# Sub-micro analog steering servo, 9 g class

## Who it is for
- We supply a large maker of small foam aircraft, which needs a servo to steer the nose wheel.
- It reviews its suppliers every year. The servo must fit its present airframes, receivers and spare arms unchanged, and any lot must interchange with the last.
- Volume: 200,000 a year.

## What it must fit
- Mount: an opening of 23.5 x 12.5 mm, with two 2 mm self-tapping screws 28 mm apart.
- Room: 37 mm along the mount; 18 mm below the mounting face and 18 mm above it, arm included. The arm may sweep a 25 mm radius.
- Output: a 4.8 mm spline with 20 teeth.
- Nose leg: an upright steering pin, 2.5 mm across, which works 8 to 15 mm from the output axis.
- Receiver: three 0.64 mm square pins at 2.54 mm pitch, up to 220 mm away.

## What it must do
- Run on 4.8 V, and up to 6 V. Stalled, it takes about 2.7 W on 4.8 V and never a steady current over 1 A.
- Turn at least 45 degrees each way on pulses of 1 to 2 ms, sent every 20 ms.
- Turn 60 degrees in 0.13 s or less, unloaded, on 4.8 V.
- Hold a steady 3.5 N at 15 mm radius, and push with at least 8 N there before it stalls on 4.8 V.
- Survive a jammed wheel: 0.19 N m at the output.
- Weigh at most 12 g with lead, arm and screws.

## Where it works
- Grass, dust and damp air; no immersion.
- The arm and screws come loose. The arm must stay on by hand pressure while the wheel is set straight.

## Our shop
- Moulding, machining, gear cutting, sheet metal, heat treatment and electronics assembly in house; the usual suppliers for castings, sintered parts, springs, motors, cable and fasteners.

## Design

## What the nose wheel asks of the gears

The steady load is 3.5 N x 15 mm = 0.053 N m. The stall must reach 8 N x 15 mm = 0.12 N m on 4.8 V. A jammed wheel puts 0.19 N m through everything from the arm to the case.

A brushed motor of 10 x 8 x 12 mm fits the body. On 4.8 V it gives 1.04 mN m stalled and 20,000 rpm free. Four gear stages at 90% each pass 0.66 of the torque.

- Torque needs a ratio of at least 0.12 / (0.00104 x 0.66) = 175.
- Speed allows at most 260: 60 degrees in 0.13 s is 77 rpm.

I take 217:1, from 31/7 x 39/9 x 31/9 x 23/7. It gives 0.15 N m and 60 degrees in 0.11 s.

## Fitting the train into 12 mm

A body of 23.0 x 12.0 mm leaves 0.25 mm a side in the opening. With 0.9 mm walls it is 21.2 x 10.2 mm inside, relieved to 10.4 mm round the gears.

| Choice | Taken | Alternative | Why it loses |
|---|---|---|---|
| Motor | upright | lying lengthwise | 12.0 mm of motor and 9.2 mm of potentiometer fill all 21.2 mm, with no room for shaft or partition |
| Gear shafts | two, with the train crossing back and forth | one for each gear | the axes alone would span 5.7 + 3 x 6.0 = 23.7 mm |
| Stages | four | three of 6:1 | a wheel's pitch radius would be 6/7 x 6.0 = 5.14 mm, in a room of 5.2 mm radius |
| Position sensor | potentiometer under the output | magnet and chip | it brings no shaft, which the output and the second gear need |
| Case | three layers | two shells | the gear deck would become a separate piece |

The output and potentiometer share the axis at x = -5.5 mm. A fixed pin stands at 0.5 and the motor at 6.2. The first and third gears turn on the pin, the second on the potentiometer's shaft. The largest wheel, 4.98 mm in radius, clears the wall by 0.2 mm.

## Teeth that survive a jam

The last mesh carries 0.19 N m / 4.6 mm = 41 N. So the faces grow along the train, and the last stage has the largest module:

| Stage | Teeth | Module | Face |
|---|---|---|---|
| Motor to first gear | 7:31 | 0.3 | 0.9 mm |
| First to second | 9:39 | 0.25 | 1.2 mm |
| Second to third | 9:31 | 0.3 | 2.2 mm |
| Third to output | 7:23 | 0.4 | 4.6 mm |

The pinions are shifted outward and the wheels inward, which thickens the small teeth and keeps the wheels inside the case. I estimate a tooth stress in the jam of 61 MPa in acetal, which yields at 65, and 66 MPa in glass-filled nylon, which bears about 100 when damp. Hence glass-filled nylon for the third gear, whose seven-tooth pinion drives the output. The 4 MPa left in acetal are too few for an estimate, so its gears need a stronger grade or a finer sum before release.

The 1 mm pin spans 10.0 mm between its seats. The last mesh presses on it with 41 N / cos 25° = 45 N, 2.4 mm from the upper seat. As a point load, that bends it at about 45 x 7.7 x 2.4 / 10.0 / 0.098 = 850 MPa. Soft steel would stay bent, so the pin is hardened.

## Holding the output and stopping it

The output's 4.88 mm journal runs in a 5.0 mm bore in the top cover. The potentiometer's hardened shaft steadies it from below, and a flat on that shaft makes the wiper follow without play.

A lug on top of the wheel meets ribs in the tower's roof at 90 degrees each way. The pulses ask for 54, so ordinary steering never reaches a stop. The lug fills the tooth gaps under it, which never come into mesh.

## An arm that stays on by hand

The arm's socket is 0.03 mm tight on the spline. Mouldings stray by up to 0.1 mm, so both cavities must be sized on the first shots, or some arms come loose. Its 2.7 mm slot runs from 3.5 to 20.2 mm, which covers the steering pin's whole path.

## Materials and processes

At 200,000 a year every moulded piece earns its own mould.

| Piece | Material | Process | What it asks of the shape |
|---|---|---|---|
| Three case parts | PA6 | injection moulded | 0.5 degree draft, walls near 0.9 mm |
| First gear | PA6 | injection moulded | three gates in sunk wells; ground core pins for the bore |
| Second and output gears | acetal | injection moulded | the same; the output gear is also cored underneath |
| Third gear | PA6-GF30 | injection moulded | as the first gear |
| Motor pinion | brass C360 | turned, hobbed | one straight set of teeth; module 0.3 is our finest hob |
| Gear pin | 100Cr6 | cut, hardened, ground | a plain cylinder |
| Slotted arm | PA6-GF30 | injection moulded | flat face at the parting |
| Label | PET | die cut | none |
| Board | FR4 | etched, placed, reflowed | five wire holes inside its edge |

Nylon flows well into the 0.4 mm lips and narrow screw columns; ABS is stiffer to fill. The price is that nylon swells in damp air: 0.5% of a 6.0 mm gear centre is 0.03 mm.

Motor, potentiometer, lead, plug and screws are bought.

## Electronics and wires

The board, 12.2 x 9.8 x 0.8 mm, lies in the mouth of the middle case. An analog servo chip compares the pulse with the potentiometer and steers a four-transistor bridge. When pulses end, the motor coasts.

Three wires of 20 mm go to the potentiometer and two of 23 mm to the motor, long enough for the board to hang beside the case during assembly. None crosses a moving joint. A rib pinches the lead where it leaves.

## Building and opening it

1. Press the pinion on the motor. Solder motor, potentiometer and lead to the board.
2. Push motor and potentiometer into the middle case from below. Press in the pin.
3. Drop on the first, second and third gears. Press the output gear down until its bore meets the shaft's tip, which leaves the second gear its end play.
4. Grease the train and fit the top cover.
5. Fold in the wires, seat the board, fit the bottom cover and drive four long screws from below.
6. Test, label and bag with arm and screws.

The same four screws open it, though a stripped servo is better replaced whole.

## Check against the brief

The model below still lacks the motor's fuse, asked for under the weak spots; it can't be released without it.

| Target | Result | Verdict |
|---|---|---|
| Opening and screws | 23.0 x 12.0 mm in 23.5 x 12.5; 2.1 mm holes at 28 mm | met |
| Room | 33.0 of 37 mm long, 16.0 of 18 below, 16.2 of 18 above with arm and screw head; arm sweeps 22.2 of 25 | met |
| Spline, steering pin, plug | 4.8 mm with 20 teeth; 2.7 mm slot; 2.54 mm pitch | met |
| Lead, 220 mm | at least 250 mm | met |
| 45 degrees each way | 54, set by the timing parts; 42 on one side at worst | missed until those parts are closer, see below |
| 60 degrees in 0.13 s | 0.11 s calculated | to be tested |
| Steady 3.5 N | 0.053 N m against 0.055 rated, where teeth bear 18 of 65 and 19 of 100 MPa | tooth strength met; creep, motor heat and fuse to be tested |
| Stall 8 N | 0.15 N m / 15 mm = 10 N calculated, less the fuse's share | to be tested |
| Jam, 0.19 N m | teeth close to yield, damp arm at 73 of about 100 MPa; stalled motor overheats, see below | missed, as a jam that lasts can burn the motor; gears, arm and case to be tested |
| Power and current | 4.8 V x 0.57 A = 2.7 W; 0.7 of 1 A on 6 V; both lower with the fuse | met |
| 12 g | 10 g budgeted, of which 5.3 g is motor, potentiometer, plug and screws | to be weighed |
| Arm stays on by hand | 0.03 mm tight | to be tested |
| Present spare arms, lots alike | drawn to size; none tried | not shown; try the buyer's arms, gauge each lot |
| Dust and damp | lips at both seams, no seals | to be tested |

Weak spots that stay open:

- A hard blow on the arm can strip the plastic train. The buyer must be asked how hard landings strike; beyond 0.19 N m the arm needs a spring.
- In the jam, the pin's upper end presses 35 N on 0.8 mm² of the top cover: about 45 MPa, near the yield of damp nylon. The cover needs a longer seat there, or glass-filled nylon.
- With the steering pin at 10 mm, the jam puts 0.19 N m / 10 mm = 19 N on one side of the arm's slot. I estimate 60 N mm at that side's root: 60 / 0.82 mm³ = 73 MPa. An arm of plain nylon would yield at that when damp, and stay bent. So the arm is moulded in the third gear's glass-filled nylon, which bears about 100 MPa when damp. That makes its socket stiffer too, so the push fit by hand has to be tried in this material.
- Contact ratios are 1.19 to 1.27, and about 1.05 to 1.1 with the bearings' play taken up. Damp spreads the centres further: that ratio has to be worked out, and the tips lengthened if it falls below 1.
- I expect about 3 degrees of free play at the output.
- Timing parts of 1% and 5% can move neutral by about 10 degrees. The spline corrects in steps of 18, so the transmitter's trim must do the rest, up to 9. Trim eats travel, and the same 6% can shorten the 54 degrees to 51: 51 - 9 = 42 are left on one side, of the 45 asked. So the 5% part must become a 1% one, which cuts the error to about 3.
- The bridge has no current limit. A stalled motor of 3.2 g warms by nearly 2 K a second at first on 4.8 V, and by nearly 3 on 6 V. Inside foam that can end in a burn or a fire, so the motor must get a resettable fuse at one of its tags: the steady load already draws a third of the stall's current, and the fuse needs the motor's heat to tell them apart. Its rating has to be tried with a wheel jammed in the cold and with 3.5 N held in the heat, and its resistance may take at most 2 of the 10 N.
- A full reversal on 6 V briefly draws about 1.3 A.

design.py (build123d, millimetres) builds the pieces and their assembly, and ends with product, the parts list, where each made piece names the folder of its shop programs. Its other words: bodies: what moves as one, the first standing still; joins: how the copies of a body hold; joints: a tree, each at 0 in the pose drawn; stops: copies that meet at the end of a range; couples: gears, screws, belts and cables; cables: drawn only; order: each copy with the way it comes from, and how far; show: about six seconds of the product at work; beside: lies by the product; yearly: how many are made in a year; spec: the ratings, loads, sizes and flows of such a product; drives: what moves each axis; tools: tool points with their payload. Part 1 of 2:

FILE: design.py
"""Sub-micro analog steering servo, 9 g class, with its lead, slotted arm and screws."""

import math

from build123d import *


# Case. Its three mouldings share one origin, the middle of the base; the lead leaves at -x.
LENGTH, WIDTH = 23.0, 12.0
WALL = 0.9
DRAFT = 0.5
PLAY = 0.12  # across a slip fit; more than the 0.1 that a moulding strays
RUN_PLAY = 0.04  # across the bores that set the gears' centres; ground core pins, sized on the first shots, hold these to 0.01
GRIP, GRIP_ANGLE = 0.1, 40  # across a press fit on ribs, which crush, and a rib's width in a small hole
CORNER_R, EDGE_R, BLEND_R = 0.9, 0.25, 0.25
LOWER_SEAM, UPPER_SEAM, SHOULDER, TOWER_TOP = 5.0, 16.0, 23.0, 27.2
SEAM_STEP = 0.05  # the bottom cover stands back by this much
LIP_W, LIP_H = 0.4, 0.6  # dust lips at both seams
TAB_SPAN, TAB_T, TAB_CORNER_R = 33.0, 2.1, 0.4
MOUNT_PITCH, MOUNT_D, SLIT_W = 28.0, 2.1, 1.3
TAB_CORE_X, TAB_CORE_Y, TAB_MARK_D, TAB_MARK_DEPTH = 14.5, 3.4, 1.5, 0.05
TAB_CORE_D = 2.0  # cores under the tabs
TOWER_D, BOSS_D, TOWER_EDGE_R = 11.8, 6.1, 0.5
TOWER_WALL, STACK_ROOM_D, RIB_T = 0.75, 10.4, 0.6
GATE_X, DIMPLE_D, DIMPLE_DEPTH, GATE_D = -1.3, 2.4, 0.25, 0.8
LABEL_X, LABEL_L, LABEL_W, LABEL_T, LABEL_MARGIN = 7.2, 5.9, 9.3, 0.1, 0.2
ROOM_L, ROOM_W = LENGTH - 2 * WALL, WIDTH - 2 * WALL
DECK_TOP = 15.3  # sunk under the seam, to make room for wide gears
DECK_UNDER = DECK_TOP - WALL

# Four long thread-forming screws from below
SCREW_X, SCREW_Y, COLUMN_R = 10.1, 4.6, 1.05
CASE_SCREW_D, CASE_SCREW_L, CASE_SCREW_PITCH, CASE_THREAD_L = 1.0, 18.0, 0.35, 5.0
CASE_HEAD_D, CASE_HEAD_H = 1.6, 0.4
SCREW_CLEAR_D, SCREW_PILOT_D = 1.1, 0.8
SCREW_WAIST = (LOWER_SEAM + UPPER_SEAM) / 2  # where the holes through the middle case are narrowest
HEAD_NOTCH_R, HEAD_SEAT = 1.0, 0.45  # the heads lie in notches at the corners of the base
HEAD_PAD_R = 1.5

# Gear train, 217:1. A stage is (module, pinion teeth, wheel teeth, pressure angle, profile shift, pinion's tip radius, wheel's tip radius)
STAGE_1 = (0.3, 7, 31, 20, 0.6, 1.47, 4.78)
STAGE_2 = (0.25, 9, 39, 20, 0.55, 1.48, 4.98)
STAGE_3 = (0.3, 9, 31, 22.5, 0.5, 1.77, 4.79)
STAGE_4 = (0.4, 7, 23, 25, 0.25, 1.87, 4.87)
# Contact ratios are 1.22, 1.27, 1.24 and 1.19, and 1.05 to 1.1 once the bearings' play is taken up.
# Stalled on 6 V, with the whole load on one tip, the teeth bend at 61 MPa in acetal (yield 65) and 66 in glass-filled nylon (100, damp).
# At the rated torque it is 18 and 19 MPa
PINION_THINNING, WHEEL_THINNING = 0.04, 0.08  # in modules; together they are the backlash, to which the bearings' play adds
TIP_CLEARANCE = 0.07


def centres(stage):
    return stage[0] * (stage[1] + stage[2]) / 2


def ratio(stage):
    return stage[2] / stage[1]


OUTPUT_X = -5.5
PIN_X = OUTPUT_X + centres(STAGE_4)
MOTOR_X = PIN_X + centres(STAGE_1)

# Heights of the two gear stacks
END_PLAY = 0.07  # at each of a stack's three thrust faces
FIRST_Z, FIRST_FACE = 15.5, 0.9
SECOND_Z, SECOND_FACE = 16.7, 1.2
THIRD_Z, THIRD_FACE = 18.3, 2.2
OUTPUT_Z, OUTPUT_FACE = 20.8, 4.6
OUTPUT_HUB_D, OUTPUT_CORE_D, OUTPUT_CORE_DEPTH, SPOKE_W = 3.2, 5.8, 2.6, 2.0
OUTPUT_TOP = OUTPUT_Z + OUTPUT_FACE
LEAD_IN = 0.15

# Each gear has three gates in a ring, whose pips break off in wells below its face
GATE_RING_R, GATES, WELL_D, WELL_DEPTH, PIP_D, PIP_H = 2.6, 3, 1.7, 0.3, 0.6, 0.2

# Output spline: 4.8 mm, 20 teeth, the micro servo size
SPLINE_D, SPLINE_ROOT_D, SPLINE_TEETH, SPLINE_TOP = 4.8, 4.35, 20, 29.8
JOURNAL_BORE, COLLAR_D = 5.0, 6.3
JOURNAL_D = JOURNAL_BORE - PLAY
ARM_PILOT_D, ARM_PILOT_DEPTH = 1.8, 4.1  # the arm screw enters by 3.6 and carries no torque

TRAVEL, STEERING = 90, 54  # to each side: mechanical, and as commanded
LUG_R0, LUG_R1, LUG_ANGLE, LUG_H, STOP_ANGLE = 3.35, 4.8, 47, 0.9, 18

# Gear pin and its seats
PIN_D, PIN_L, PIN_Z, PIN_CHAMFER = 1.0, 13.5, 13.0, 0.1
PIN_BOSS_D, SHAFT_BOSS_D, GEAR_GAP = 2.6, 3.2, 0.2

# Motor: flat-sided brushed can, 10 x 8 x 12
MOTOR_D, MOTOR_FLATS, MOTOR_L, MOTOR_CAP_L = 10.0, 8.0, 12.0, 1.6
MOTOR_NOSE_D, MOTOR_NOSE_H, MOTOR_TAIL_D, MOTOR_TAIL_H = 3.9, 0.8, 3.4, 0.5
MOTOR_SHAFT_D, MOTOR_SHAFT_L, PINION_GRIP = 1.0, 2.8, 0.01
KNURL_H, KNURL_L, KNURL_RIDGES = 0.07, 0.6, 10
ARMATURE_D, ARMATURE_L, POLE_GAP, COMMUTATOR_D, MOTOR_TAG_Y = 6.2, 7.4, 0.8, 2.0, 3.2
MOTOR_RIB_Y, RIB_W = 1.8, 0.9
MOTOR_REST_PITCH, MOTOR_REST_L = 5.4, 3.0
PINION_Z, PINION_L = 15.4, 1.7
ROTOR_PLAY, BUSH_PLAY = 0.05, 0.02  # along the motor's shaft, and across it

# Feedback potentiometer, 5 kilohm. Its hardened shaft also steadies the output: about 650 MPa at stall, against 1200
POT_D, POT_H, POT_SEAT_H, SEAT_ANGLE = 9.2, 3.5, 2.8, 45
BARB, BARB_LAND, BARB_RAMP = 0.2, 0.3, 1.4
POT_KEY_W, POT_KEY_H = 1.2, 0.35
POT_SHAFT_D, POT_SHAFT_TOP, POT_FLAT, POT_FLAT_L = 1.2, 24.9, 1.0, 2.4
POT_SINK, POT_LIFT = 0.3, 0.15  # the shaft floats on its wiper spring twice as far as the output can move, so the case takes all thrust
POT_TAG_X, POT_TAG_PITCH = 3.1, 1.8
TAG_W, TAG_T, POT_TAG_L, MOTOR_TAG_L = 0.9, 0.2, 2.0, 1.3

# Control board and the places of its wires
BOARD_X0, BOARD_X1, BOARD_W, BOARD_T, BOARD_Z, BOARD_NOTCH_R = -10.4, 1.8, 9.8, 0.8, LOWER_SEAM, 1.25
BOARD_TOP = BOARD_Z + BOARD_T
BOARD_STOP_X, BOARD_STOP_Y, BOARD_STOP_R, BOARD_NIP = 2.15, 5.0, 0.6, 0.04
LEDGE_X, LEDGE_Y, POST_W = -8.1, 4.3, 0.6
LEAD_PAD_X, WIRE_HOLE_X, WIRE_HOLE_D = -8.9, 0.3, 0.6
WIRE_D, WIRE_BEND_R = 0.5, 1.5  # 32 AWG; the stripped end, 0.25 across, goes through the board
POT_LOOP_X, MOTOR_LOOP_X, MOTOR_LOOP_Y = -8.3, -5.0, 3.5  # where the wires' slack turns back

# Lead and its JR plug: three sockets at 2.54 mm for 0.64 mm square pins
CORE_D = 1.2
NOTCH_W, PINCH, PINCH_L = 3.8, 0.25, 0.6
LEAD_Z = LOWER_SEAM - CORE_D / 2
PLUG_L, PLUG_W, PLUG_H, PLUG_PITCH, PLUG_KEY = 14.5, 7.8, 2.6, 2.54, 0.6
PLUG_ROOM_W, PLUG_ROOM_H, PLUG_NOSE, PLUG_MOUTH = 1.9, 1.8, 0.7, 1.0
WINDOW_FROM, WINDOW_TO, LATCH_ROOT, LATCH_W = 3.4, 6.4, 10.0, 1.2
CONTACT_L, CONTACT_BOX_L, CONTACT_T = 12.0, 3.9, 0.2
PLUG_AT = (-17.8, 30.4, 0)
# The coil, along the red core: x, y, z and the ribbon's tilt from flat
COIL = [
    (-18.4, 0.4, 4.2, 5), (-24.7, 0.6, 3.9, 15), (-31.4, 0.6, 3.2, 30), (-38.3, 2.0, 2.5, 50),
    (-44.5, 6.6, 2.1, 65), (-49.0, 13.1, 2.0, 80), (-49.4, 20.3, 1.8, 90), (-46.8, 26.7, 2.3, 95),
    (-42.3, 30.7, 3.7, 95), (-36.5, 30.4, 4.9, 90), (-31.6, 25.6, 5.6, 90), (-29.4, 18.3, 5.7, 90),
    (-31.5, 12.4, 5.5, 90), (-37.4, 11.5, 5.6, 90), (-43.7, 15.2, 5.7, 90), (-47.2, 21.9, 5.7, 85),
    (-46.7, 28.4, 5.9, 85), (-42.1, 32.3, 6.1, 85), (-35.3, 31.4, 6.1, 90), (-29.4, 26.1, 6.1, 90),
    (-27.3, 18.2, 5.9, 95), (-29.8, 11.5, 5.6, 95), (-36.8, 10.0, 5.7, 90), (-44.0, 13.9, 5.7, 90),
    (-48.4, 20.8, 5.6, 90), (-48.3, 28.2, 5.1, 90), (-43.8, 33.4, 4.7, 90), (-36.5, 34.9, 4.7, 90),
    (-29.2, 31.9, 4.9, 90), (-25.2, 24.7, 5.0, 90), (-25.1, 16.5, 5.2, 90), (-28.8, 10.2, 5.6, 90),
    (-36.0, 8.1, 6.7, 90), (-43.3, 11.1, 8.2, 90), (-47.2, 17.1, 9.3, 85), (-46.4, 23.5, 9.3, 80),
    (-43.1, 27.2, 7.8, 70), (-39.6, 28.3, 5.0, 50), (-36.4, 29.3, 2.4, 20),
]

# Slotted steering arm, lying socket up
ARM_REACH, ARM_W, ARM_T, ARM_TIP_R = 22.2, 6.2, 1.6, 2.4
ARM_SLOT_FROM, ARM_SLOT_TO, ARM_SLOT_W = 3.5, 20.2, 2.7
ARM_HUB_D, ARM_HUB_H, STUB_X, STUB_W, STUB_SPAN = 6.6, 3.9, 1.5, 3.0, 10.2
SOCKET_DEPTH, SOCKET_GRIP, ARM_HOLE_D, ARM_RECESS_D, ARM_RECESS_DEPTH = 2.2, 0.03, 2.5, 4.7, 0.8
ARM_AT = (-25.9, -23.8, 0)
LOAD_R = 15  # where the nose leg's pin works in the slot

# Loose screws; a place is x, y under the head and the heading of the tip
MOUNT_SCREW_D, MOUNT_SCREW_L, MOUNT_SCREW_PITCH, MOUNT_POINT_L = 2.0, 8.0, 0.9, 1.8
WASHER_D, WASHER_T, MOUNT_HEAD_D, MOUNT_HEAD_H = 4.8, 0.4, 3.3, 1.6
ARM_SCREW_D, ARM_SCREW_L, ARM_SCREW_PITCH, ARM_POINT_L = 2.3, 4.5, 0.8, 1.0
ARM_HEAD_D, ARM_HEAD_H = 4.5, 1.5
MOUNT_SCREWS_AT = [(2.5, -24.2, 90), (11.9, -24.1, 103)]
ARM_SCREW_AT = (18.0, -21.8, 95)

UP = (Align.CENTER, Align.CENTER, Align.MIN)
DOWN = (Align.CENTER, Align.CENTER, Align.MAX)
SCREW_PLACES = [(i * SCREW_X, j * SCREW_Y) for i in (-1, 1) for j in (-1, 1)]


def level(z):
    return Plane.XY.offset(z)


def polar(r, degrees):
    return r * math.cos(math.radians(degrees)), r * math.sin(math.radians(degrees))


def lean(height):
    """How far a drafted face leans over this height."""
    return height * math.tan(math.radians(DRAFT))


def drafted(outline, z0, z1):
    """An outline drawn from z0 to z1, narrowing by the draft, with its edges rounded at z1."""
    with BuildPart() as body:
        for z, inset in ((z0, 0), (z1, lean(abs(z1 - z0)))):
            with BuildSketch(level(z)):
                add(outline)
                if inset:
                    offset(amount=-inset, kind=Kind.INTERSECTION)
        loft(ruled=True)
        fillet(body.edges().group_by(Axis.Z)[-1 if z1 > z0 else 0], EDGE_R)
    return body.part


def gear_sizes(stage, pinion):
    """Module, teeth, shift and tip radius of a stage's pinion or wheel."""
    module, small, large, _, shift, small_tip, large_tip = stage
    return (module, small, shift, small_tip) if pinion else (module, large, -shift, large_tip)


def gear_outline(stage, pinion):
    """Involute teeth with full round roots; a tooth lies on +x. All counts are odd, so a gap lies on -x, and the train meshes as it stands."""
    module, teeth, shift, tip = gear_sizes(stage, pinion)
    alpha, step = math.radians(stage[3]), 360 / teeth
    base = module * teeth / 2 * math.cos(alpha)
    root = centres(stage) - gear_sizes(stage, not pinion)[3] - TIP_CLEARANCE
    thinning = PINION_THINNING if pinion else WHEEL_THINNING

    def pressure(r):
        return math.acos(min(base / r, 1))

    def half_tooth(r):
        at_pitch = (math.pi / 2 + 2 * shift * math.tan(alpha) - thinning) / teeth
        return math.degrees(at_pitch + math.tan(alpha) - alpha - math.tan(pressure(r)) + pressure(r))

    # The root's arc ends where it is tangent to the flanks
    root_end = root
    for _ in range(8):
        gap = math.radians(step / 2 - half_tooth(root_end))
        root_end = root / math.cos(gap) + root_end * math.tan(gap) * math.tan(math.pi / 4 - (gap + pressure(root_end)) / 2)
    foot = base if root_end < base - 0.01 else root_end
    flank = [(r, half_tooth(r)) for r in (foot + share * (tip - foot) for share in (0, 0.12, 0.35, 0.65, 1))]
    foot_angle = flank[0][1]
    with BuildSketch() as outline:
        with BuildLine():
            for k in range(teeth):
                middle = k * step
                for side in (-1, 1):
                    for arc in (flank[:3], flank[2:]) if pinion else (flank[::2],):
                        ThreePointArc(*[polar(r, middle + side * angle) for r, angle in arc])
                    if root_end < foot:
                        Line(polar(root_end, middle + side * foot_angle), polar(foot, middle + side * foot_angle))
                Line(polar(tip, middle - flank[-1][1]), polar(tip, middle + flank[-1][1]))
                ThreePointArc(polar(root_end, middle + foot_angle), polar(root, middle + step / 2), polar(root_end, middle + step - foot_angle))
        make_face()
    return outline.sketch


def spline_outline(play=0.0):
    """The output's serrations, with flat crests and roots."""
    step = 360 / SPLINE_TEETH
    tooth = [(SPLINE_ROOT_D, -0.4), (SPLINE_D, -0.12), (SPLINE_D, 0.12), (SPLINE_ROOT_D, 0.4)]
    with BuildSketch() as outline:
        Polygon(*[polar((d + play) / 2, (k + share) * step) for k in range(SPLINE_TEETH) for d, share in tooth], align=None)
    return outline.sketch


def sector(r0, r1, start, end):
    with BuildSketch() as outline:
        with BuildLine():
            for r in (r0, r1):
                ThreePointArc(polar(r, start), polar(r, (start + end) / 2), polar(r, end))
            for angle in (start, end):
                Line(polar(r0, angle), polar(r1, angle))
        make_face()
    return outline.sketch


def room_outline(inset=0.0, column_r=COLUMN_R):
    """The room inside the case walls, less a screw column in each corner."""
    with BuildSketch() as outline:
        Rectangle(ROOM_L - 2 * inset, ROOM_W - 2 * inset)
        with Locations([(x + math.copysign(WALL, x), y + math.copysign(WALL, y)) for x, y in SCREW_PLACES]):
            side = 2 * (column_r + WALL + inset)
            RectangleRounded(side, side, column_r + inset, mode=Mode.SUBTRACT)
    return outline.sketch


def motor_outline(play=0.0):
    with BuildSketch() as outline:
        Circle((MOTOR_D + play) / 2)
        Rectangle(MOTOR_FLATS + play, 2 * MOTOR_D, mode=Mode.INTERSECT)
    return outline.sketch


def pot_outline(play=0.0):
    with BuildSketch() as outline:
        Circle((POT_D + play) / 2)
        with Locations((-POT_D / 2, 0)):
            Rectangle(2 * POT_KEY_H, POT_KEY_W)
    return outline.sketch


def gripping_hole(d):
    """A close hole with three ribs that grip a shaft of diameter d; one rib lies on +x. Side loads bear on the wall between the ribs."""
    with BuildSketch() as outline:
        Circle((d + RUN_PLAY / 2) / 2)
        with PolarLocations(0, 3):
            add(sector((d - GRIP) / 2, d, -GRIP_ANGLE / 2, GRIP_ANGLE / 2), mode=Mode.SUBTRACT)
    return outline.sketch


def mouth(x, y, z, d, way, size=LEAD_IN):
    """The cone that chamfers a hole of diameter d, which runs from z upward (way 1) or downward (-1)."""
    return Solid.make_cone(d / 2 + size, d / 2 - size / 2, 1.5 * size, Plane((x, y, z), z_dir=(0, 0, way)))


def upper_lips(play=0.0):
    """The four straight lips of the upper seam, on the inner edge of the walls between the screw columns."""
    with BuildSketch() as outline:
        Rectangle(2 * (SCREW_X - HEAD_PAD_R) + play, ROOM_W + 2 * LIP_W + play)
        Rectangle(ROOM_L + 2 * LIP_W + play, 2 * (SCREW_Y - HEAD_PAD_R) + play)
    return outline.sketch


def gate_wells():
    """The wells round a gear's gates, in its underside, less the pips."""
    with BuildPart() as wells:
        with PolarLocations(GATE_RING_R, GATES, start_angle=180):
            Cone(WELL_D / 2, (WELL_D - WELL_DEPTH) / 2, WELL_DEPTH, align=UP)
            with Locations((0, 0, WELL_DEPTH)):
                Cylinder(PIP_D / 2, PIP_H, align=DOWN, mode=Mode.SUBTRACT)
    return wells.part


def make_top_cover():
    ceiling, roof = SHOULDER - WALL, TOWER_TOP - TOWER_WALL
    with BuildPart() as hood:
        with BuildSketch(level(UPPER_SEAM)):
            RectangleRounded(LENGTH, WIDTH, TAB_CORNER_R)
        extrude(amount=SHOULDER - UPPER_SEAM, taper=DRAFT)
        fillet(hood.edges().group_by(Axis.Z)[-1], EDGE_R)
    with BuildPart() as tabs:
        with BuildSketch(level(UPPER_SEAM)):
            RectangleRounded(TAB_SPAN, WIDTH, TAB_CORNER_R)
        extrude(amount=TAB_T, taper=DRAFT)
        fillet(tabs.edges().group_by(Axis.Z)[-1], EDGE_R)
    # Blends at the foot of tower and boss, which end at the shoulder's rounded edge
    with BuildPart() as blends:
        for x, d in ((OUTPUT_X, TOWER_D), (PIN_X, BOSS_D)):
            with BuildSketch(Plane.XZ), Locations((x + d / 2 - lean(WALL) + BLEND_R, SHOULDER + BLEND_R)):
                Rectangle(2 * BLEND_R, 2 * BLEND_R, align=(Align.MAX, Align.MAX))
                Circle(BLEND_R + lean(2 * BLEND_R), mode=Mode.SUBTRACT)
            revolve(axis=Axis((x, 0, 0), (0, 0, 1)))
        Box(LENGTH - 3 * EDGE_R, WIDTH - 3 * EDGE_R, TOWER_TOP, align=UP, mode=Mode.INTERSECT)
    with BuildPart() as cover:
        add([hood.part, tabs.part])
        # Blends at the roots of the tabs
        root_x, root_z = LENGTH / 2 - lean(TAB_T), UPPER_SEAM + TAB_T
        with BuildSketch(Plane.XZ):
            with Locations((root_x + BLEND_R, root_z + BLEND_R)):
                Rectangle(2 * BLEND_R, 2 * BLEND_R, align=(Align.MAX, Align.MAX))
                Circle(BLEND_R + lean(2 * BLEND_R), mode=Mode.SUBTRACT)
            mirror(about=Plane.YZ)
        extrude(amount=WIDTH / 2 - TAB_CORNER_R - EDGE_R / 2, both=True)
        # Tower over the output gear, and boss over the third gear's pinion
        for x, d in ((OUTPUT_X, TOWER_D), (PIN_X, BOSS_D)):
            with BuildPart():
                with BuildSketch(level(ceiling)), Locations((x, 0)):
                    Circle(d / 2)
                drum = extrude(amount=TOWER_TOP - ceiling, taper=DRAFT)
                fillet(drum.edges().group_by(Axis.Z)[-1], TOWER_EDGE_R)
        add(blends.part)
        # Gear room, with its walls relieved round both stacks
        add(drafted(room_outline(), UPPER_SEAM, ceiling), mode=Mode.SUBTRACT)
        for x, d, z0, z1 in ((OUTPUT_X, STACK_ROOM_D, UPPER_SEAM, roof), (PIN_X, STACK_ROOM_D, UPPER_SEAM, ceiling), (PIN_X, BOSS_D - 2 * TOWER_WALL, ceiling, roof)):
            with BuildSketch(level(z0)), Locations((x, 0)):
                Circle(d / 2)
            extrude(amount=z1 - z0, taper=DRAFT, mode=Mode.SUBTRACT)
        # Rebates for the middle case's lips
        with BuildSketch(level(UPPER_SEAM)):
            add(upper_lips(PLAY))
        extrude(amount=LIP_H + PLAY, mode=Mode.SUBTRACT)
        # Bearing collar, a rib at each end of the lug's track, and a bridge to the pin's socket
        collar_z = OUTPUT_TOP + END_PLAY
        track_end = 180 - TRAVEL - LUG_ANGLE / 2
        with BuildSketch(level(collar_z)):
            with Locations((OUTPUT_X, 0)):
                Circle(COLLAR_D / 2)
                for start, end in ((track_end - STOP_ANGLE, track_end), (-track_end, STOP_ANGLE - track_end), (-1.5 * STOP_ANGLE, 1.5 * STOP_ANGLE)):
                    add(sector(JOURNAL_D / 2, (TOWER_D - TOWER_WALL) / 2, start, end))
            with Locations((PIN_X, 0)):
                Circle(PIN_BOSS_D / 2)
        extrude(amount=roof - collar_z)
        with Locations((PIN_X, 0, collar_z)):
            Cylinder((PIN_D + RUN_PLAY / 2) / 2, PIN_Z + PIN_L + GEAR_GAP / 2 - collar_z, align=UP, mode=Mode.SUBTRACT)
        with Locations((OUTPUT_X, 0, collar_z)):
            Cylinder(JOURNAL_BORE / 2, TOWER_TOP - collar_z, align=UP, mode=Mode.SUBTRACT)
        add(mouth(OUTPUT_X, 0, collar_z, JOURNAL_BORE, 1, 0.25), mode=Mode.SUBTRACT)
        add(mouth(PIN_X, 0, collar_z, PIN_D + RUN_PLAY / 2, 1), mode=Mode.SUBTRACT)
        # Pilot holes of the case screws, cored up to the ceiling
        with BuildSketch(level(UPPER_SEAM)), Locations(SCREW_PLACES):
            Circle(SCREW_PILOT_D / 2)
        extrude(amount=ceiling - UPPER_SEAM, mode=Mode.SUBTRACT)
        add([mouth(x, y, UPPER_SEAM, SCREW_PILOT_D, 1) for x, y in SCREW_PLACES], mode=Mode.SUBTRACT)
        # Mounting holes, slit to the tips of the tabs
        with BuildSketch(level(UPPER_SEAM)):
            with GridLocations(MOUNT_PITCH, 0, 2, 1):
                Circle(MOUNT_D / 2)
            with GridLocations(TAB_SPAN, 0, 2, 1):
                Rectangle(TAB_SPAN - MOUNT_PITCH, SLIT_W)
        extrude(amount=TAB_T, mode=Mode.SUBTRACT)
        # Cores under the tabs, and the round marks over them
        with BuildSketch(level(UPPER_SEAM)), GridLocations(2 * TAB_CORE_X, 2 * TAB_CORE_Y, 2, 2):
            Circle(TAB_CORE_D / 2)
        extrude(amount=TAB_T - WALL - TAB_MARK_DEPTH, taper=DRAFT, mode=Mode.SUBTRACT)
        with BuildSketch(level(UPPER_SEAM + TAB_T)), GridLocations(2 * TAB_CORE_X, 2 * TAB_CORE_Y, 2, 2):
            Circle(TAB_MARK_D / 2)
        extrude(amount=-TAB_MARK_DEPTH, mode=Mode.SUBTRACT)
        # Label recess
        with BuildSketch(level(SHOULDER)), Locations((LABEL_X, 0)):
            RectangleRounded(LABEL_L + 2 * LABEL_MARGIN, LABEL_W + 2 * LABEL_MARGIN, 2 * LABEL_MARGIN)
        extrude(amount=-LABEL_T, mode=Mode.SUBTRACT)
        # Dimple round the gate's pip
        with Locations((GATE_X, 0, TOWER_TOP)):
            Cone(DIMPLE_D / 2 - 2 * DIMPLE_DEPTH, DIMPLE_D / 2, DIMPLE_DEPTH, align=DOWN, mode=Mode.SUBTRACT)
            Cone(GATE_D / 2 + DIMPLE_DEPTH / 2, GATE_D / 2, DIMPLE_DEPTH, align=DOWN)
    return cover.part


def make_middle_case():
    lip_z = LOWER_SEAM - LIP_H
    depth = DECK_UNDER - lip_z
    pocket_play = PLAY + 2 * lean(depth)
    partition_x = MOTOR_X - (MOTOR_FLATS + pocket_play + WALL) / 2
    seat_z = DECK_UNDER - POT_SEAT_H
    with BuildSketch() as rooms:
        add(room_outline())
        with Locations((partition_x, 0)):
            Rectangle(WALL, WIDTH, mode=Mode.SUBTRACT)
        with Locations((LENGTH / 2, 0)), GridLocations(0, 2 * MOTOR_RIB_Y, 1, 2):
            Rectangle(LENGTH - 2 * MOTOR_X - MOTOR_FLATS, RIB_W, mode=Mode.SUBTRACT)
        with Locations((-LENGTH / 2, 0)), GridLocations(0, WIDTH, 1, 2):
            Rectangle(LENGTH + 2 * LEDGE_X, WIDTH - 2 * LEDGE_Y, mode=Mode.SUBTRACT)
    # Seat of the board: the partition and two ledges stop it, and their tapered ends centre it and nip its edges until the cover is on
    with BuildPart() as board_seat:
        grip_y, from_x = BOARD_W / 2 - BOARD_NIP, COLUMN_R - SCREW_X
        with BuildSketch(Plane.YZ.offset(from_x)):
            Polygon((0, lip_z), (ROOM_W / 2 - PLAY / 2, lip_z), (grip_y, BOARD_Z), (grip_y, BOARD_TOP), (0, BOARD_TOP), align=None)
            mirror(about=Plane.YZ)
        extrude(amount=partition_x + WALL - from_x)
        with Locations((BOARD_STOP_X, 0, BOARD_Z)), GridLocations(0, 2 * BOARD_STOP_Y, 1, 2):
            Cylinder(BOARD_STOP_R, BOARD_T, align=UP, mode=Mode.SUBTRACT)
            Cone(BOARD_STOP_R - LEAD_IN, BOARD_STOP_R, LIP_H, align=DOWN, mode=Mode.SUBTRACT)
    with BuildPart() as case:
        with BuildSketch(level(LOWER_SEAM)):
            RectangleRounded(LENGTH, WIDTH, CORNER_R)
        extrude(amount=UPPER_SEAM - LOWER_SEAM, taper=DRAFT)
        # Lip that enters the bottom cover, open over the lead
        with BuildSketch(level(LOWER_SEAM)):
            RectangleRounded(ROOM_L + 2 * LIP_W, ROOM_W + 2 * LIP_W, CORNER_R - LIP_W)
        extrude(amount=-LIP_H)
        chamfer(case.edges().group_by(Axis.Z)[0], LEAD_IN)
        with Locations((-LENGTH / 2, 0, LOWER_SEAM)):
            Box(4 * WALL, NOTCH_W, LIP_H, align=DOWN, mode=Mode.SUBTRACT)
        # Potentiometer room and motor room, either side of a partition
        add([drafted(room, lip_z, DECK_UNDER) for room in rooms.faces()], mode=Mode.SUBTRACT)
        with BuildSketch(level(lip_z)), Locations((MOTOR_X, 0)):
            add(motor_outline(pocket_play - 0.02))
        extrude(amount=depth, taper=DRAFT, mode=Mode.SUBTRACT)
        # Seat of the potentiometer: an arc, and two ribs that take its key
        with BuildSketch(level(seat_z)), Locations((OUTPUT_X, 0)):
            add(sector(POT_D / 2 - GRIP, POT_D / 2 + WALL, -SEAT_ANGLE, SEAT_ANGLE))
            Rectangle((LENGTH - WALL) / 2 + OUTPUT_X, POT_KEY_W + 2 * RIB_T, align=(Align.MAX, Align.CENTER))
        extrude(amount=POT_SEAT_H)
        with BuildSketch(level(seat_z)), Locations((OUTPUT_X, 0)):
            add(pot_outline(-GRIP))
        extrude(amount=POT_SEAT_H, mode=Mode.SUBTRACT)
        add(mouth(OUTPUT_X, 0, seat_z, POT_D - GRIP, 1, 0.25), mode=Mode.SUBTRACT)
        # A rib on each side wall grips it, and ends in a barb under its rim
        rib_y, barb_y, wall_y, rim_z = (POT_D - GRIP) / 2, POT_D / 2 - BARB, (WIDTH - WALL) / 2, DECK_UNDER - POT_H - PLAY
        rib = [(wall_y, DECK_UNDER), (rib_y, DECK_UNDER), (rib_y, rim_z), (barb_y, rim_z - LEAD_IN), (barb_y, rim_z - LEAD_IN - BARB_LAND),
               (wall_y, rim_z - LEAD_IN - BARB_LAND - BARB_RAMP)]
        with BuildSketch(Plane.YZ.offset(OUTPUT_X)):
            Polygon(*rib, align=None)
            mirror(about=Plane.YZ)
        extrude(amount=RIB_T / 2, both=True)
        # Boss under the gear pin, between the seat and the partition
        with BuildSketch(level(DECK_UNDER)), Locations((partition_x, 0)):
            Rectangle(partition_x - OUTPUT_X - (POT_D + WALL) / 2, PIN_BOSS_D, align=(Align.MAX, Align.CENTER))
        extrude(amount=PIN_Z - WALL - DECK_UNDER)
        add(board_seat.part, mode=Mode.SUBTRACT)
        # Lips that enter the top cover, round the well over the gear deck
        with BuildSketch(level(UPPER_SEAM)):
            add(upper_lips())
        extrude(amount=LIP_H)
        chamfer(case.edges().group_by(Axis.Z)[-1], LEAD_IN)
        add(drafted(room_outline(), UPPER_SEAM + LIP_H, DECK_TOP), mode=Mode.SUBTRACT)
        # Thrust bosses of the two stacks; the taller one is relieved for the first gear
        with BuildSketch(level(DECK_TOP)):
            with Locations((OUTPUT_X, 0)):
                Circle(SHAFT_BOSS_D / 2)
            with Locations((PIN_X, 0)):
                Circle(gear_sizes(STAGE_1, False)[3] + GEAR_GAP, mode=Mode.SUBTRACT)
        extrude(amount=SECOND_Z - END_PLAY - DECK_TOP)
        with Locations((PIN_X, 0, DECK_TOP)):
            Cylinder(PIN_BOSS_D / 2, FIRST_Z - END_PLAY - DECK_TOP, align=UP)
        # Bores of shaft, pin, motor nose and screws
        for x, d in ((OUTPUT_X, POT_SHAFT_D + RUN_PLAY), (MOTOR_X, MOTOR_NOSE_D + RUN_PLAY)):
            with Locations((x, 0, DECK_UNDER)):
                Cylinder(d / 2, SECOND_Z - DECK_UNDER, align=UP, mode=Mode.SUBTRACT)
            add(mouth(x, 0, DECK_UNDER, d, 1, 0.3), mode=Mode.SUBTRACT)
        with BuildSketch(level(PIN_Z)), Locations((PIN_X, 0)):
            add(gripping_hole(PIN_D))
        extrude(amount=FIRST_Z - PIN_Z, mode=Mode.SUBTRACT)
        add(mouth(PIN_X, 0, FIRST_Z - END_PLAY, PIN_D, -1), mode=Mode.SUBTRACT)
        for z in (lip_z, UPPER_SEAM):
            with BuildSketch(level(z)), Locations(SCREW_PLACES):
                Circle(SCREW_CLEAR_D / 2 + lean(abs(SCREW_WAIST - z)))
            extrude(amount=SCREW_WAIST - z, taper=DRAFT, mode=Mode.SUBTRACT)
    return case.part


def make_bottom_cover():
    pad_top = HEAD_SEAT + WALL
    with BuildPart() as cover:
        with BuildSketch(level(LOWER_SEAM)):
            RectangleRounded(LENGTH - 2 * SEAM_STEP, WIDTH - 2 * SEAM_STEP, CORNER_R)
        extrude(amount=-LOWER_SEAM, taper=DRAFT)
        fillet(cover.edges().group_by(Axis.Z)[0], EDGE_R)
        # Room, with thicker columns over the screw heads
        add(drafted(room_outline(SEAM_STEP, COLUMN_R - 2 * SEAM_STEP), LOWER_SEAM, WALL), mode=Mode.SUBTRACT)
        with BuildSketch(level(WALL)):
            Rectangle(LENGTH - WALL, WIDTH - WALL)
            add(room_outline(-LIP_W - 0.1, HEAD_PAD_R + LIP_W + 0.1), mode=Mode.SUBTRACT)
        extrude(amount=pad_top - WALL)
        # Two rests that keep the motor up in its pocket
        with BuildSketch(level(WALL)), Locations((MOTOR_X, 0)), GridLocations(MOTOR_REST_PITCH, 0, 2, 1):
            Rectangle(RIB_T, MOTOR_REST_L)
        extrude(amount=DECK_UNDER - MOTOR_L - GEAR_GAP - WALL)
        # Rebate for the middle case's lip, and the lead's notch with a rib that pinches it
        with BuildSketch(level(LOWER_SEAM)):
            RectangleRounded(ROOM_L + 2 * LIP_W + PLAY, ROOM_W + 2 * LIP_W + PLAY, CORNER_R - LIP_W)
        extrude(amount=-LIP_H - PLAY, mode=Mode.SUBTRACT)
        with Locations((-LENGTH / 2, 0, LOWER_SEAM)):
            Box(4 * WALL, NOTCH_W, CORE_D, align=DOWN, mode=Mode.SUBTRACT)
        with Locations((SEAM_STEP - (LENGTH - WALL) / 2, 0, LOWER_SEAM - CORE_D)):
            Box(PINCH_L, NOTCH_W, PINCH, align=UP)
        # Four posts that keep the board in its seat, each tied to the wall below the rebate
        for x in (LEDGE_X - POST_W / 2, BOARD_X1 - WALL):
            with BuildSketch(level(WALL)), Locations((x, 0)), GridLocations(0, 2 * LEDGE_Y + POST_W / 2, 1, 2):
                Rectangle(POST_W, POST_W)
            extrude(amount=BOARD_Z - PLAY - WALL)
        for x0, x1 in ((COLUMN_R / 2 - SCREW_X, LEDGE_X), (BOARD_X1 - WALL - POST_W / 2, BOARD_X1 - WALL + POST_W / 2)):
            with BuildSketch(level(WALL)), Locations(((x0 + x1) / 2, 0)), GridLocations(0, 2 * LEDGE_Y + WALL, 1, 2):
                Rectangle(x1 - x0, WALL + POST_W / 2)
            extrude(amount=LOWER_SEAM - LIP_H - PLAY - WALL)
        # A notch in each corner of the base takes a screw's head
        with BuildSketch(), Locations([(x + math.copysign(WALL, x), y + math.copysign(WALL, y)) for x, y in SCREW_PLACES]):
            RectangleRounded(2 * (HEAD_NOTCH_R + WALL), 2 * (HEAD_NOTCH_R + WALL), HEAD_NOTCH_R)
        extrude(amount=HEAD_SEAT, mode=Mode.SUBTRACT)
        with Locations(SCREW_PLACES):
            Cylinder(SCREW_CLEAR_D / 2, LOWER_SEAM, align=UP, mode=Mode.SUBTRACT)
    return cover.part


def compound_gear(wheel, pinion, face, height, shaft_d):
    """A wheel with its pinion on top, loose on its shaft."""
    with BuildPart() as gear:
        extrude(wheel, amount=face, dir=(0, 0, 1))
        extrude(pinion, amount=height, dir=(0, 0, 1))
        Cylinder((shaft_d + RUN_PLAY) / 2, height, align=UP, mode=Mode.SUBTRACT)
        add(mouth(0, 0, 0, shaft_d + RUN_PLAY, 1), mode=Mode.SUBTRACT)
        add(gate_wells(), mode=Mode.SUBTRACT)
    return gear.part


def make_first_gear():
    return compound_gear(gear_outline(STAGE_1, False), gear_outline(STAGE_2, True), FIRST_FACE, THIRD_Z - END_PLAY - FIRST_Z, PIN_D)


def make_second_gear():
    return compound_gear(gear_outline(STAGE_2, False), gear_outline(STAGE_3, True), SECOND_FACE, OUTPUT_Z - END_PLAY - SECOND_Z, POT_SHAFT_D)


def make_third_gear():
    return compound_gear(gear_outline(STAGE_3, False), gear_outline(STAGE_4, True), THIRD_FACE, OUTPUT_TOP - THIRD_Z, PIN_D)


def make_output_gear():
    journal_top, top = TOWER_TOP - OUTPUT_Z, SPLINE_TOP - OUTPUT_Z
    flat_z = POT_SHAFT_TOP - POT_FLAT_L - OUTPUT_Z
    with BuildPart() as spline:
        with BuildSketch(level(journal_top)):
            add(spline_outline())
        extrude(amount=top - journal_top)
        with Locations((0, 0, top)):
            Cone(SPLINE_D / 2 - 0.3 + top, SPLINE_D / 2 - 0.3, top, align=DOWN, mode=Mode.INTERSECT)
    with BuildPart() as gear:
        extrude(gear_outline(STAGE_4, False), amount=OUTPUT_FACE, dir=(0, 0, 1))
        Cylinder(JOURNAL_D / 2, journal_top, align=UP)
        add(spline.part)
        # Stop lug
        with BuildSketch():
            add(sector(LUG_R0, LUG_R1, 180 - LUG_ANGLE / 2, 180 + LUG_ANGLE / 2))
        extrude(amount=OUTPUT_FACE + LUG_H)
        # Underside cored between the thrust hub, the rim and three spokes, which carry the gates
        with BuildSketch():
            Circle(OUTPUT_CORE_D / 2)
            Circle(OUTPUT_HUB_D / 2, mode=Mode.SUBTRACT)
            with PolarLocations(OUTPUT_CORE_D / 2, GATES, start_angle=180):
                Rectangle(OUTPUT_CORE_D, SPOKE_W, mode=Mode.SUBTRACT)
        extrude(amount=OUTPUT_CORE_DEPTH, taper=DRAFT, mode=Mode.SUBTRACT)
        add(gate_wells(), mode=Mode.SUBTRACT)
        # Bore for the potentiometer's shaft: its floor seats on the shaft's tip, and two ribs press the flat home
        with BuildSketch():
            add(gripping_hole(POT_SHAFT_D))
        extrude(amount=flat_z + GEAR_GAP, mode=Mode.SUBTRACT)
        with BuildSketch(level(flat_z + GEAR_GAP)):
            add(gripping_hole(POT_SHAFT_D))
            with Locations((POT_FLAT - RUN_PLAY / 2, 0)):
                Rectangle(POT_SHAFT_D, POT_SHAFT_D + 2 * PLAY, mode=Mode.SUBTRACT)
        extrude(amount=POT_FLAT_L - GEAR_GAP, mode=Mode.SUBTRACT)
        add(mouth(0, 0, 0, POT_SHAFT_D, 1), mode=Mode.SUBTRACT)
        # Pilot hole of the arm screw
        with Locations((0, 0, top)):
            Cylinder(ARM_PILOT_D / 2, ARM_PILOT_DEPTH, align=DOWN, mode=Mode.SUBTRACT)
        add(mouth(0, 0, top, ARM_PILOT_D, -1), mode=Mode.SUBTRACT)
    return gear.part


def make_motor_pinion():
    with BuildPart() as pinion:
        extrude(gear_outline(STAGE_1, True), amount=PINION_L, dir=(0, 0, 1))
        Cylinder(MOTOR_SHAFT_D / 2, PINION_L, align=UP, mode=Mode.SUBTRACT)
    return pinion.part


def make_gear_pin():
    with BuildPart() as pin:
        Cylinder(PIN_D / 2, PIN_L, align=UP)
        chamfer(pin.edges().filter_by(GeomType.CIRCLE), PIN_CHAMFER)
    return pin.part


def make_board():
    with BuildPart() as board:
        with BuildSketch():
            with Locations(((BOARD_X0 + BOARD_X1) / 2, 0)):
                Rectangle(BOARD_X1 - BOARD_X0, BOARD_W)
            with Locations((-SCREW_X - WALL, 0)), GridLocations(0, 2 * (SCREW_Y + WALL), 1, 2):
                RectangleRounded(2 * (BOARD_NOTCH_R + WALL), 2 * (BOARD_NOTCH_R + WALL), BOARD_NOTCH_R, mode=Mode.SUBTRACT)
            with Locations((BOARD_STOP_X, 0)), GridLocations(0, 2 * BOARD_STOP_Y, 1, 2):
                Circle(BOARD_STOP_R + PLAY, mode=Mode.SUBTRACT)
            with Locations([(WIRE_HOLE_X, y) for y in (-MOTOR_TAG_Y, -POT_TAG_PITCH, 0, POT_TAG_PITCH, MOTOR_TAG_Y)]):
                Circle(WIRE_HOLE_D / 2, mode=Mode.SUBTRACT)
        extrude(amount=BOARD_T)
    return board.part


def make_label():
    with BuildPart() as label:
        with BuildSketch():
            RectangleRounded(LABEL_L, LABEL_W, 2 * LABEL_MARGIN)
        extrude(amount=LABEL_T)
    return label.part


def make_arm():
    with BuildSketch() as blade:
        Rectangle(ARM_REACH, ARM_W, align=(Align.MIN, Align.CENTER))
        fillet(blade.vertices().group_by(Axis.X)[-1], ARM_TIP_R)
        with Locations((STUB_X, 0)):
            RectangleRounded(STUB_W, STUB_SPAN, TAB_CORNER_R)
    with BuildPart() as arm:
        add(drafted(blade.sketch, 0, ARM_T))
        with BuildSketch():
            Circle(ARM_HUB_D / 2)
        extrude(amount=ARM_HUB_H, taper=DRAFT)
        fillet(arm.edges().group_by(Axis.Z)[-1], EDGE_R)
        # Slot for the nose leg's steering pin
        with BuildSketch(), Locations(((ARM_SLOT_FROM + ARM_SLOT_TO) / 2, 0)):
            SlotOverall(ARM_SLOT_TO - ARM_SLOT_FROM, ARM_SLOT_W)
        extrude(amount=ARM_T, mode=Mode.SUBTRACT)
        # Socket for the 4.8 mm, 20-tooth output spline: it is tight, so the arm pushes on by thumb and stays without play
        with BuildSketch(level(ARM_HUB_H)):
            add(spline_outline(-SOCKET_GRIP))
        extrude(amount=-SOCKET_DEPTH, mode=Mode.SUBTRACT)
        add(mouth(0, 0, ARM_HUB_H, SPLINE_ROOT_D, -1, 0.35), mode=Mode.SUBTRACT)
        # Screw hole and the recess for its head
        Cylinder(ARM_HOLE_D / 2, ARM_HUB_H, align=UP, mode=Mode.SUBTRACT)
        Cylinder(ARM_RECESS_D / 2, ARM_RECESS_DEPTH, align=UP, mode=Mode.SUBTRACT)
    return arm.part


# Bought parts


def make_motor_can():
    with BuildPart() as can:
        with BuildSketch():
            add(motor_outline())
        extrude(amount=MOTOR_CAP_L - MOTOR_L)
        fillet(can.edges().group_by(Axis.Z)[-1], 0.4)
        Cylinder(MOTOR_NOSE_D / 2, MOTOR_NOSE_H, align=UP)
        chamfer(can.edges().group_by(Axis.Z)[-1], LEAD_IN)
        with Locations((0, 0, -WALL)):
            Cylinder(ARMATURE_D / 2 + 0.2, MOTOR_L, align=DOWN, mode=Mode.SUBTRACT)
        Hole((MOTOR_SHAFT_D + BUSH_PLAY) / 2)
    return can.part


def make_motor_cap():
    with BuildPart() as cap:  # brush cap with two solder tags
        with BuildSketch(level(-MOTOR_L)):
            add(motor_outline(-0.1))
        extrude(amount=MOTOR_CAP_L)
        with Locations((0, 0, -MOTOR_L)):
            Cylinder(MOTOR_TAIL_D / 2, MOTOR_TAIL_H, align=DOWN)
            Cylinder((MOTOR_SHAFT_D + BUSH_PLAY) / 2, MOTOR_CAP_L, align=UP, mode=Mode.SUBTRACT)
            with GridLocations(0, 2 * MOTOR_TAG_Y, 1, 2):
                Box(TAG_T, TAG_W, MOTOR_TAG_L, align=DOWN)
    return cap.part


def make_motor_rotor():
    with BuildPart() as rotor:
        with Locations((0, 0, MOTOR_SHAFT_L)):
            Cylinder(MOTOR_SHAFT_D / 2, MOTOR_SHAFT_L + MOTOR_L - ROTOR_PLAY, align=DOWN)
            Cylinder((MOTOR_SHAFT_D + PINION_GRIP) / 2, DECK_UNDER + MOTOR_SHAFT_L - PINION_Z, align=DOWN)
        chamfer(rotor.edges().group_by(Axis.Z)[-1], LEAD_IN)
        # A straight knurl on the pinion's seat stands out by twice the scatter of the drilled bore
        with BuildSketch(level(PINION_Z - DECK_UNDER)), PolarLocations(MOTOR_SHAFT_D / 2 - KNURL_H, KNURL_RIDGES):
            RegularPolygon(2 * KNURL_H, 4)
        extrude(amount=KNURL_L)
        # Three wound poles, and the commutator under them
        with BuildSketch(level(-WALL - 3 * ROTOR_PLAY)):
            Circle(ARMATURE_D / 2)
            with PolarLocations(ARMATURE_D / 2, 3):
                Rectangle(ARMATURE_D / 2, POLE_GAP, mode=Mode.SUBTRACT)
        extrude(amount=-ARMATURE_L)
        with Locations((0, 0, MOTOR_CAP_L - MOTOR_L + ROTOR_PLAY)):
            Cylinder(COMMUTATOR_D / 2, MOTOR_L - MOTOR_CAP_L - ARMATURE_L, align=UP)
    return rotor.part


def make_pot_body():
    with BuildPart() as body:
        with BuildSketch():
            add(pot_outline())
        extrude(amount=-POT_H)
        Cylinder(POT_D / 2 - WALL, POT_H / 2, align=DOWN, mode=Mode.SUBTRACT)
        Hole((POT_SHAFT_D + RUN_PLAY) / 2)
        with Locations((POT_TAG_X, 0, -POT_H)), GridLocations(0, POT_TAG_PITCH, 1, 3):
            Box(TAG_T, TAG_W, POT_TAG_L, align=DOWN)
    return body.part

def make_pot_shaft():
    top = POT_SHAFT_TOP - DECK_UNDER
    with BuildPart() as shaft:  # with its wiper disc and staked end
        with Locations((0, 0, top)):
            Cylinder(POT_SHAFT_D / 2, top + POT_H + POT_LIFT, align=DOWN)
        chamfer(shaft.edges().group_by(Axis.Z)[-1], LEAD_IN)
        with Locations((POT_FLAT, 0, top)):
            Box(POT_SHAFT_D, POT_SHAFT_D, POT_FLAT_L, align=DOWN, mode=Mode.SUBTRACT)
        with Locations((0, 0, POT_SINK - POT_H / 2)):
            Cylinder(POT_D / 2 - 1.5 * WALL, 0.5, align=UP)
        with Locations((0, 0, -POT_H - POT_LIFT)):
            Cylinder(POT_SHAFT_D, 0.3, align=DOWN)
    return shaft.part


def make_plug_housing():
    """The mouths lie at x = 0, and the lead enters from -x."""
    back = (Align.MAX, Align.CENTER, Align.CENTER)
    with BuildPart() as plug:
        Box(PLUG_L, PLUG_W, PLUG_H, align=(Align.MAX, Align.CENTER, Align.MIN))
        chamfer(plug.edges().filter_by(Axis.X).group_by(Axis.Z)[0], PLUG_KEY)
        fillet(plug.edges().group_by(Axis.Z)[-1], 0.15)
        with GridLocations(0, PLUG_PITCH, 1, 3):
            with Locations((-PLUG_NOSE, 0, PLUG_H / 2)):
                Box(PLUG_L, PLUG_ROOM_W, PLUG_ROOM_H, align=back, mode=Mode.SUBTRACT)
            with Locations((0, 0, PLUG_H / 2)):
                Box(PLUG_NOSE, PLUG_MOUTH, PLUG_MOUTH, align=back, mode=Mode.SUBTRACT)
        # A window over each contact, with a latch tongue behind it
        with BuildSketch(level(PLUG_H)), GridLocations(0, PLUG_PITCH, 1, 3):
            with Locations((-WINDOW_FROM, 0)):
                Rectangle(LATCH_ROOT - WINDOW_FROM, PLUG_ROOM_W, align=back[:2])
            with Locations((-WINDOW_TO, 0)):
                Rectangle(LATCH_ROOT - WINDOW_TO, LATCH_W, align=back[:2], mode=Mode.SUBTRACT)
        extrude(amount=-PLUG_H / 2, mode=Mode.SUBTRACT)
        with Locations((-WINDOW_TO, 0, (PLUG_H + PLUG_ROOM_H) / 2)), GridLocations(0, PLUG_PITCH, 1, 3):
            Box(0.6, LATCH_W, 0.6, align=back)
    return plug.part


def make_plug_contact():
    """A socket box, two wings for the latch and a crimp barrel, along -x from its mouth."""
    w, h = PLUG_ROOM_W - 0.1, PLUG_ROOM_H
    back = (Align.MAX, Align.CENTER, Align.CENTER)
    wings_to = WINDOW_TO - PLUG_NOSE - 0.05
    with BuildPart() as contact:
        Box(CONTACT_BOX_L, w - 0.5, h, align=back)
        Box(CONTACT_BOX_L, w - 0.5 - 2 * CONTACT_T, h - 4 * CONTACT_T, align=back, mode=Mode.SUBTRACT)
        with Locations((-CONTACT_BOX_L - 0.5, 0, 0)):
            Box(wings_to - CONTACT_BOX_L - 0.5, w, h, align=back)
            with Locations((0, 0, h / 2)):
                Box(wings_to, CONTACT_T, h, align=back, mode=Mode.SUBTRACT)
        with Locations((0, 0, (CONTACT_T - h) / 2)):
            Box(CONTACT_L, w / 2, CONTACT_T, align=back)
        with BuildSketch(Plane.YZ.offset(-CONTACT_L)):
            Circle(h / 2 - 0.1)
            Circle(CORE_D / 2, mode=Mode.SUBTRACT)
        extrude(amount=CONTACT_BOX_L)
    return contact.part


def cross_recess(top, span):
    with BuildPart() as recess:
        with BuildSketch(level(top)):
            Rectangle(span, span / 4)
            Rectangle(span / 4, span)
            RegularPolygon(0.34 * span, 4)
        extrude(amount=-span / 2)
        with Locations((0, 0, top)):
            Cone(span / 6, span / 2, span / 2, align=DOWN, mode=Mode.INTERSECT)
    return recess.part


def tapping_shank(d, length, pitch, point):
    """A pointed shank with the coarse helix of a self-tapping screw, from z = 0 down."""
    root, out = 0.35 * d, d / 2 + 0.02
    with BuildPart() as turn:
        with BuildLine():
            helix = Helix(pitch, pitch, root)
        with BuildSketch(Plane.XZ):
            Polygon((root, -0.22 * pitch), (out, -0.45 * pitch), (out, 0.45 * pitch), (root, 0.22 * pitch), align=None)
        sweep(path=helix, is_frenet=True)
    with BuildPart() as shank:
        with BuildSketch(Plane.XZ):
            Polygon((0, 0), (d / 2, 0), (d / 2, point - length), (0.12 * d, -length), (0, -length), align=None)
        revolve(axis=Axis.Z)
        for k in range(2, math.ceil(length / pitch) + 1):
            with Locations(Location((0, 0, (0.3 - k) * pitch), (0, 0, 40))):
                add(turn.part, mode=Mode.SUBTRACT)
    return shank.part


def make_mounting_screw():
    shank = tapping_shank(MOUNT_SCREW_D, MOUNT_SCREW_L, MOUNT_SCREW_PITCH, MOUNT_POINT_L)
    with BuildPart() as screw:
        Cylinder(WASHER_D / 2, WASHER_T, align=UP)
        fillet(screw.edges().group_by(Axis.Z)[-1], WASHER_T / 2)
        Cylinder(MOUNT_HEAD_D / 2, MOUNT_HEAD_H, align=UP)
        fillet(screw.edges().group_by(Axis.Z)[-1], 0.4 * MOUNT_HEAD_H)
        add(cross_recess(MOUNT_HEAD_H, 0.62 * MOUNT_HEAD_D), mode=Mode.SUBTRACT)
        add(shank)
    return screw.part


def make_arm_screw():
    shank = tapping_shank(ARM_SCREW_D, ARM_SCREW_L, ARM_SCREW_PITCH, ARM_POINT_L)
    with BuildPart() as screw:
        Cylinder(ARM_HEAD_D / 2, ARM_HEAD_H, align=UP)
        fillet(screw.edges().group_by(Axis.Z)[-1], 0.7 * ARM_HEAD_H)
        add(cross_recess(ARM_HEAD_H, 0.58 * ARM_HEAD_D), mode=Mode.SUBTRACT)
        add(shank)
    return screw.part


def make_case_screw():
    with BuildPart() as screw:
        Cylinder(CASE_HEAD_D / 2, CASE_HEAD_H, align=UP)
        fillet(screw.edges().group_by(Axis.Z)[-1], CASE_HEAD_H / 3)
        Cylinder(CASE_SCREW_D / 2, CASE_SCREW_L, align=DOWN)
        chamfer(screw.edges().group_by(Axis.Z)[0], CASE_SCREW_D / 4)
        add(cross_recess(CASE_HEAD_H, 0.65 * CASE_HEAD_D), mode=Mode.SUBTRACT)
    return screw.part


def lying(place, head_d, d, reach):
    """A screw on the floor, resting on the rim of its head and on its thread, reach behind the head."""
    x, y, heading = place
    tilt = math.atan((head_d - d) / 2 / reach)
    return Pos(x, y, head_d / 2 * math.cos(tilt)) * Rot(0, 0, heading) * Rot(0, math.degrees(tilt) - 90, 0)


def lead_core(side):
    """One core's way from its pad on the board to its contact: 1 is brown, 0 red, -1 orange."""
    plug_back = Vector(PLUG_AT) + Vector(-PLUG_L, 0, PLUG_H / 2)
    middle = [Vector(-LENGTH / 2 - 1, 0, LEAD_Z), *[Vector(row[:3]) for row in COIL], plug_back]
    points = [middle[0] + Vector(0, side * CORE_D, 0)]
    for k, (*_, tilt) in enumerate(COIL, 1):
        along = (middle[k + 1] - middle[k - 1]).normalized()
        right = along.cross(Vector(0, 0, 1)).normalized()
        flat, upright = polar(CORE_D if k < len(COIL) else (CORE_D + PLUG_PITCH) / 2, tilt)
        points.append(middle[k] + (right * flat + right.cross(along) * upright) * side)
    points.append(plug_back - Vector(0, side * PLUG_PITCH, 0))
    way = [((LEAD_PAD_X, side * CORE_D, LEAD_Z), (-1, 0, 0)), (points[0], (-1, 0, 0))]
    way += [(b, ((c - b).normalized() + (b - a).normalized()).normalized()) for a, b, c in zip(points, points[1:], points[2:])]
    way += [(points[-1], (1, 0, 0)), (points[-1] + Vector(PLUG_L - PLUG_NOSE - CONTACT_L + 1, 0, 0), (1, 0, 0))]
    return [["case", list(point), list(direction)] for point, direction in way]


def pot_wire(side):
    """From a tag, across the room under the potentiometer and back, and down into the board: 20 mm, so the board can lie beside the case."""
    y, r, low = side * POT_TAG_PITCH, WIRE_BEND_R, BOARD_TOP + WIRE_BEND_R + WIRE_D / 2
    high = DECK_UNDER - POT_H - POT_TAG_L / 2
    aside = math.sqrt(4 * r * r - (high - low) ** 2)
    return [
        ["case", [OUTPUT_X + POT_TAG_X - TAG_T / 2, y, high], [-1, 0, 0]],
        ["case", [POT_LOOP_X, y, high], [-1, 0, 0]],
        ["case", [POT_LOOP_X - r, y + aside / 2, (high + low) / 2], [0, aside / (2 * r), (low - high) / (2 * r)]],
        ["case", [POT_LOOP_X, y + aside, low], [1, 0, 0]],
        ["case", [WIRE_HOLE_X - r, y, low], [1, 0, 0]],
        ["case", [WIRE_HOLE_X, y, BOARD_TOP], [0, 0, -1]],
    ]


def motor_wire(side):
    """Down from the board, round a loop in the bottom cover, and on to the motor's tag: 23 mm."""
    y, r, low = side * MOTOR_TAG_Y, WIRE_BEND_R, DECK_UNDER - MOTOR_L - MOTOR_TAG_L + WIRE_D
    high, outer, inner = low + 2 * WIRE_D, side * MOTOR_LOOP_Y, side * (MOTOR_LOOP_Y - 2 * r)
    return [
        ["case", [WIRE_HOLE_X, y, BOARD_Z], [0, 0, -1]],
        ["case", [WIRE_HOLE_X + high - BOARD_Z, y, high], [-1, 0, 0]],
        ["case", [MOTOR_LOOP_X, outer, high], [-1, 0, 0]],
        ["case", [MOTOR_LOOP_X - r, (outer + inner) / 2, high - WIRE_D / 2], [0, -side, 0]],
        ["case", [MOTOR_LOOP_X, inner, high - WIRE_D], [1, 0, 0]],
        ["case", [BOARD_X1, y, low], [1, 0, 0]],
        ["case", [MOTOR_X - TAG_T / 2, y, low], [1, 0, 0]],
    ]


if __name__ == "__main__":
    case_screw, contact, mounting_screw = make_case_screw(), make_plug_contact(), make_mounting_screw()
    mount_reach, arm_reach = MOUNT_SCREW_L - MOUNT_POINT_L, ARM_SCREW_L - ARM_POINT_L
    assembly = Compound(children=[
        Location((0, 0, 0)) * make_bottom_cover(),  # Bottom cover-1
        Location((0, 0, 0)) * make_middle_case(),  # Middle case-1
        Location((0, 0, 0)) * make_top_cover(),  # Top cover-1
        *[Location((x, y, HEAD_SEAT), (180, 0, 0)) * case_screw for x, y in SCREW_PLACES],  # Case screw
        Location((LABEL_X, 0, SHOULDER - LABEL_T)) * make_label(),  # Label-1
        Location((MOTOR_X, 0, DECK_UNDER)) * make_motor_can(),  # Motor can-1
        Location((MOTOR_X, 0, DECK_UNDER)) * make_motor_cap(),  # Motor cap-1
        Location((MOTOR_X, 0, DECK_UNDER)) * make_motor_rotor(),  # Motor rotor-1
        Location((MOTOR_X, 0, PINION_Z)) * make_motor_pinion(),  # Motor pinion-1
        Location((PIN_X, 0, PIN_Z)) * make_gear_pin(),  # Gear pin-1
        Location((PIN_X, 0, FIRST_Z)) * make_first_gear(),  # First gear-1
        Location((OUTPUT_X, 0, SECOND_Z)) * make_second_gear(),  # Second gear-1
        Location((PIN_X, 0, THIRD_Z)) * make_third_gear(),  # Third gear-1
        Location((OUTPUT_X, 0, OUTPUT_Z)) * make_output_gear(),  # Output gear-1
        Location((OUTPUT_X, 0, DECK_UNDER)) * make_pot_body(),  # Potentiometer body-1
        Location((OUTPUT_X, 0, DECK_UNDER)) * make_pot_shaft(),  # Potentiometer shaft-1
        Location((0, 0, BOARD_Z)) * make_board(),  # Control board-1
        Location(PLUG_AT) * make_plug_housing(),  # Plug housing-1
        *[Location(Vector(PLUG_AT) + Vector(-PLUG_NOSE, k * PLUG_PITCH, PLUG_H / 2)) * contact for k in (-1, 0, 1)],  # Plug contact
        Location(ARM_AT) * make_arm(),  # Slotted arm-1
        *[lying(place, WASHER_D, MOUNT_SCREW_D, mount_reach) * mounting_screw for place in MOUNT_SCREWS_AT],  # Mounting screw
        lying(ARM_SCREW_AT, ARM_HEAD_D, ARM_SCREW_D, arm_reach) * make_arm_screw(),  # Arm screw-1
    ])

MOTOR = "brushed DC motor 10 x 8 x 12, knurled shaft 1, 4.8 to 6 V, 20000 rpm, 1.1 mN m and 0.6 A at stall"
POT = "servo potentiometer 5k linear, 320 degree track, 9.2 mm, hardened stainless D shaft 1.2"
PLUG = "JR servo lead plug, DC power and signal, 6 V 3 A, 3 crimp sockets at 2.54 mm"
BLACK, WHITE = "#19191b plastic", "#f4f3ee plastic"
Z = [0, 0, 1]

product = {
    "name": "Sub-micro analog steering servo, 9 g",
    "yearly": 200000,
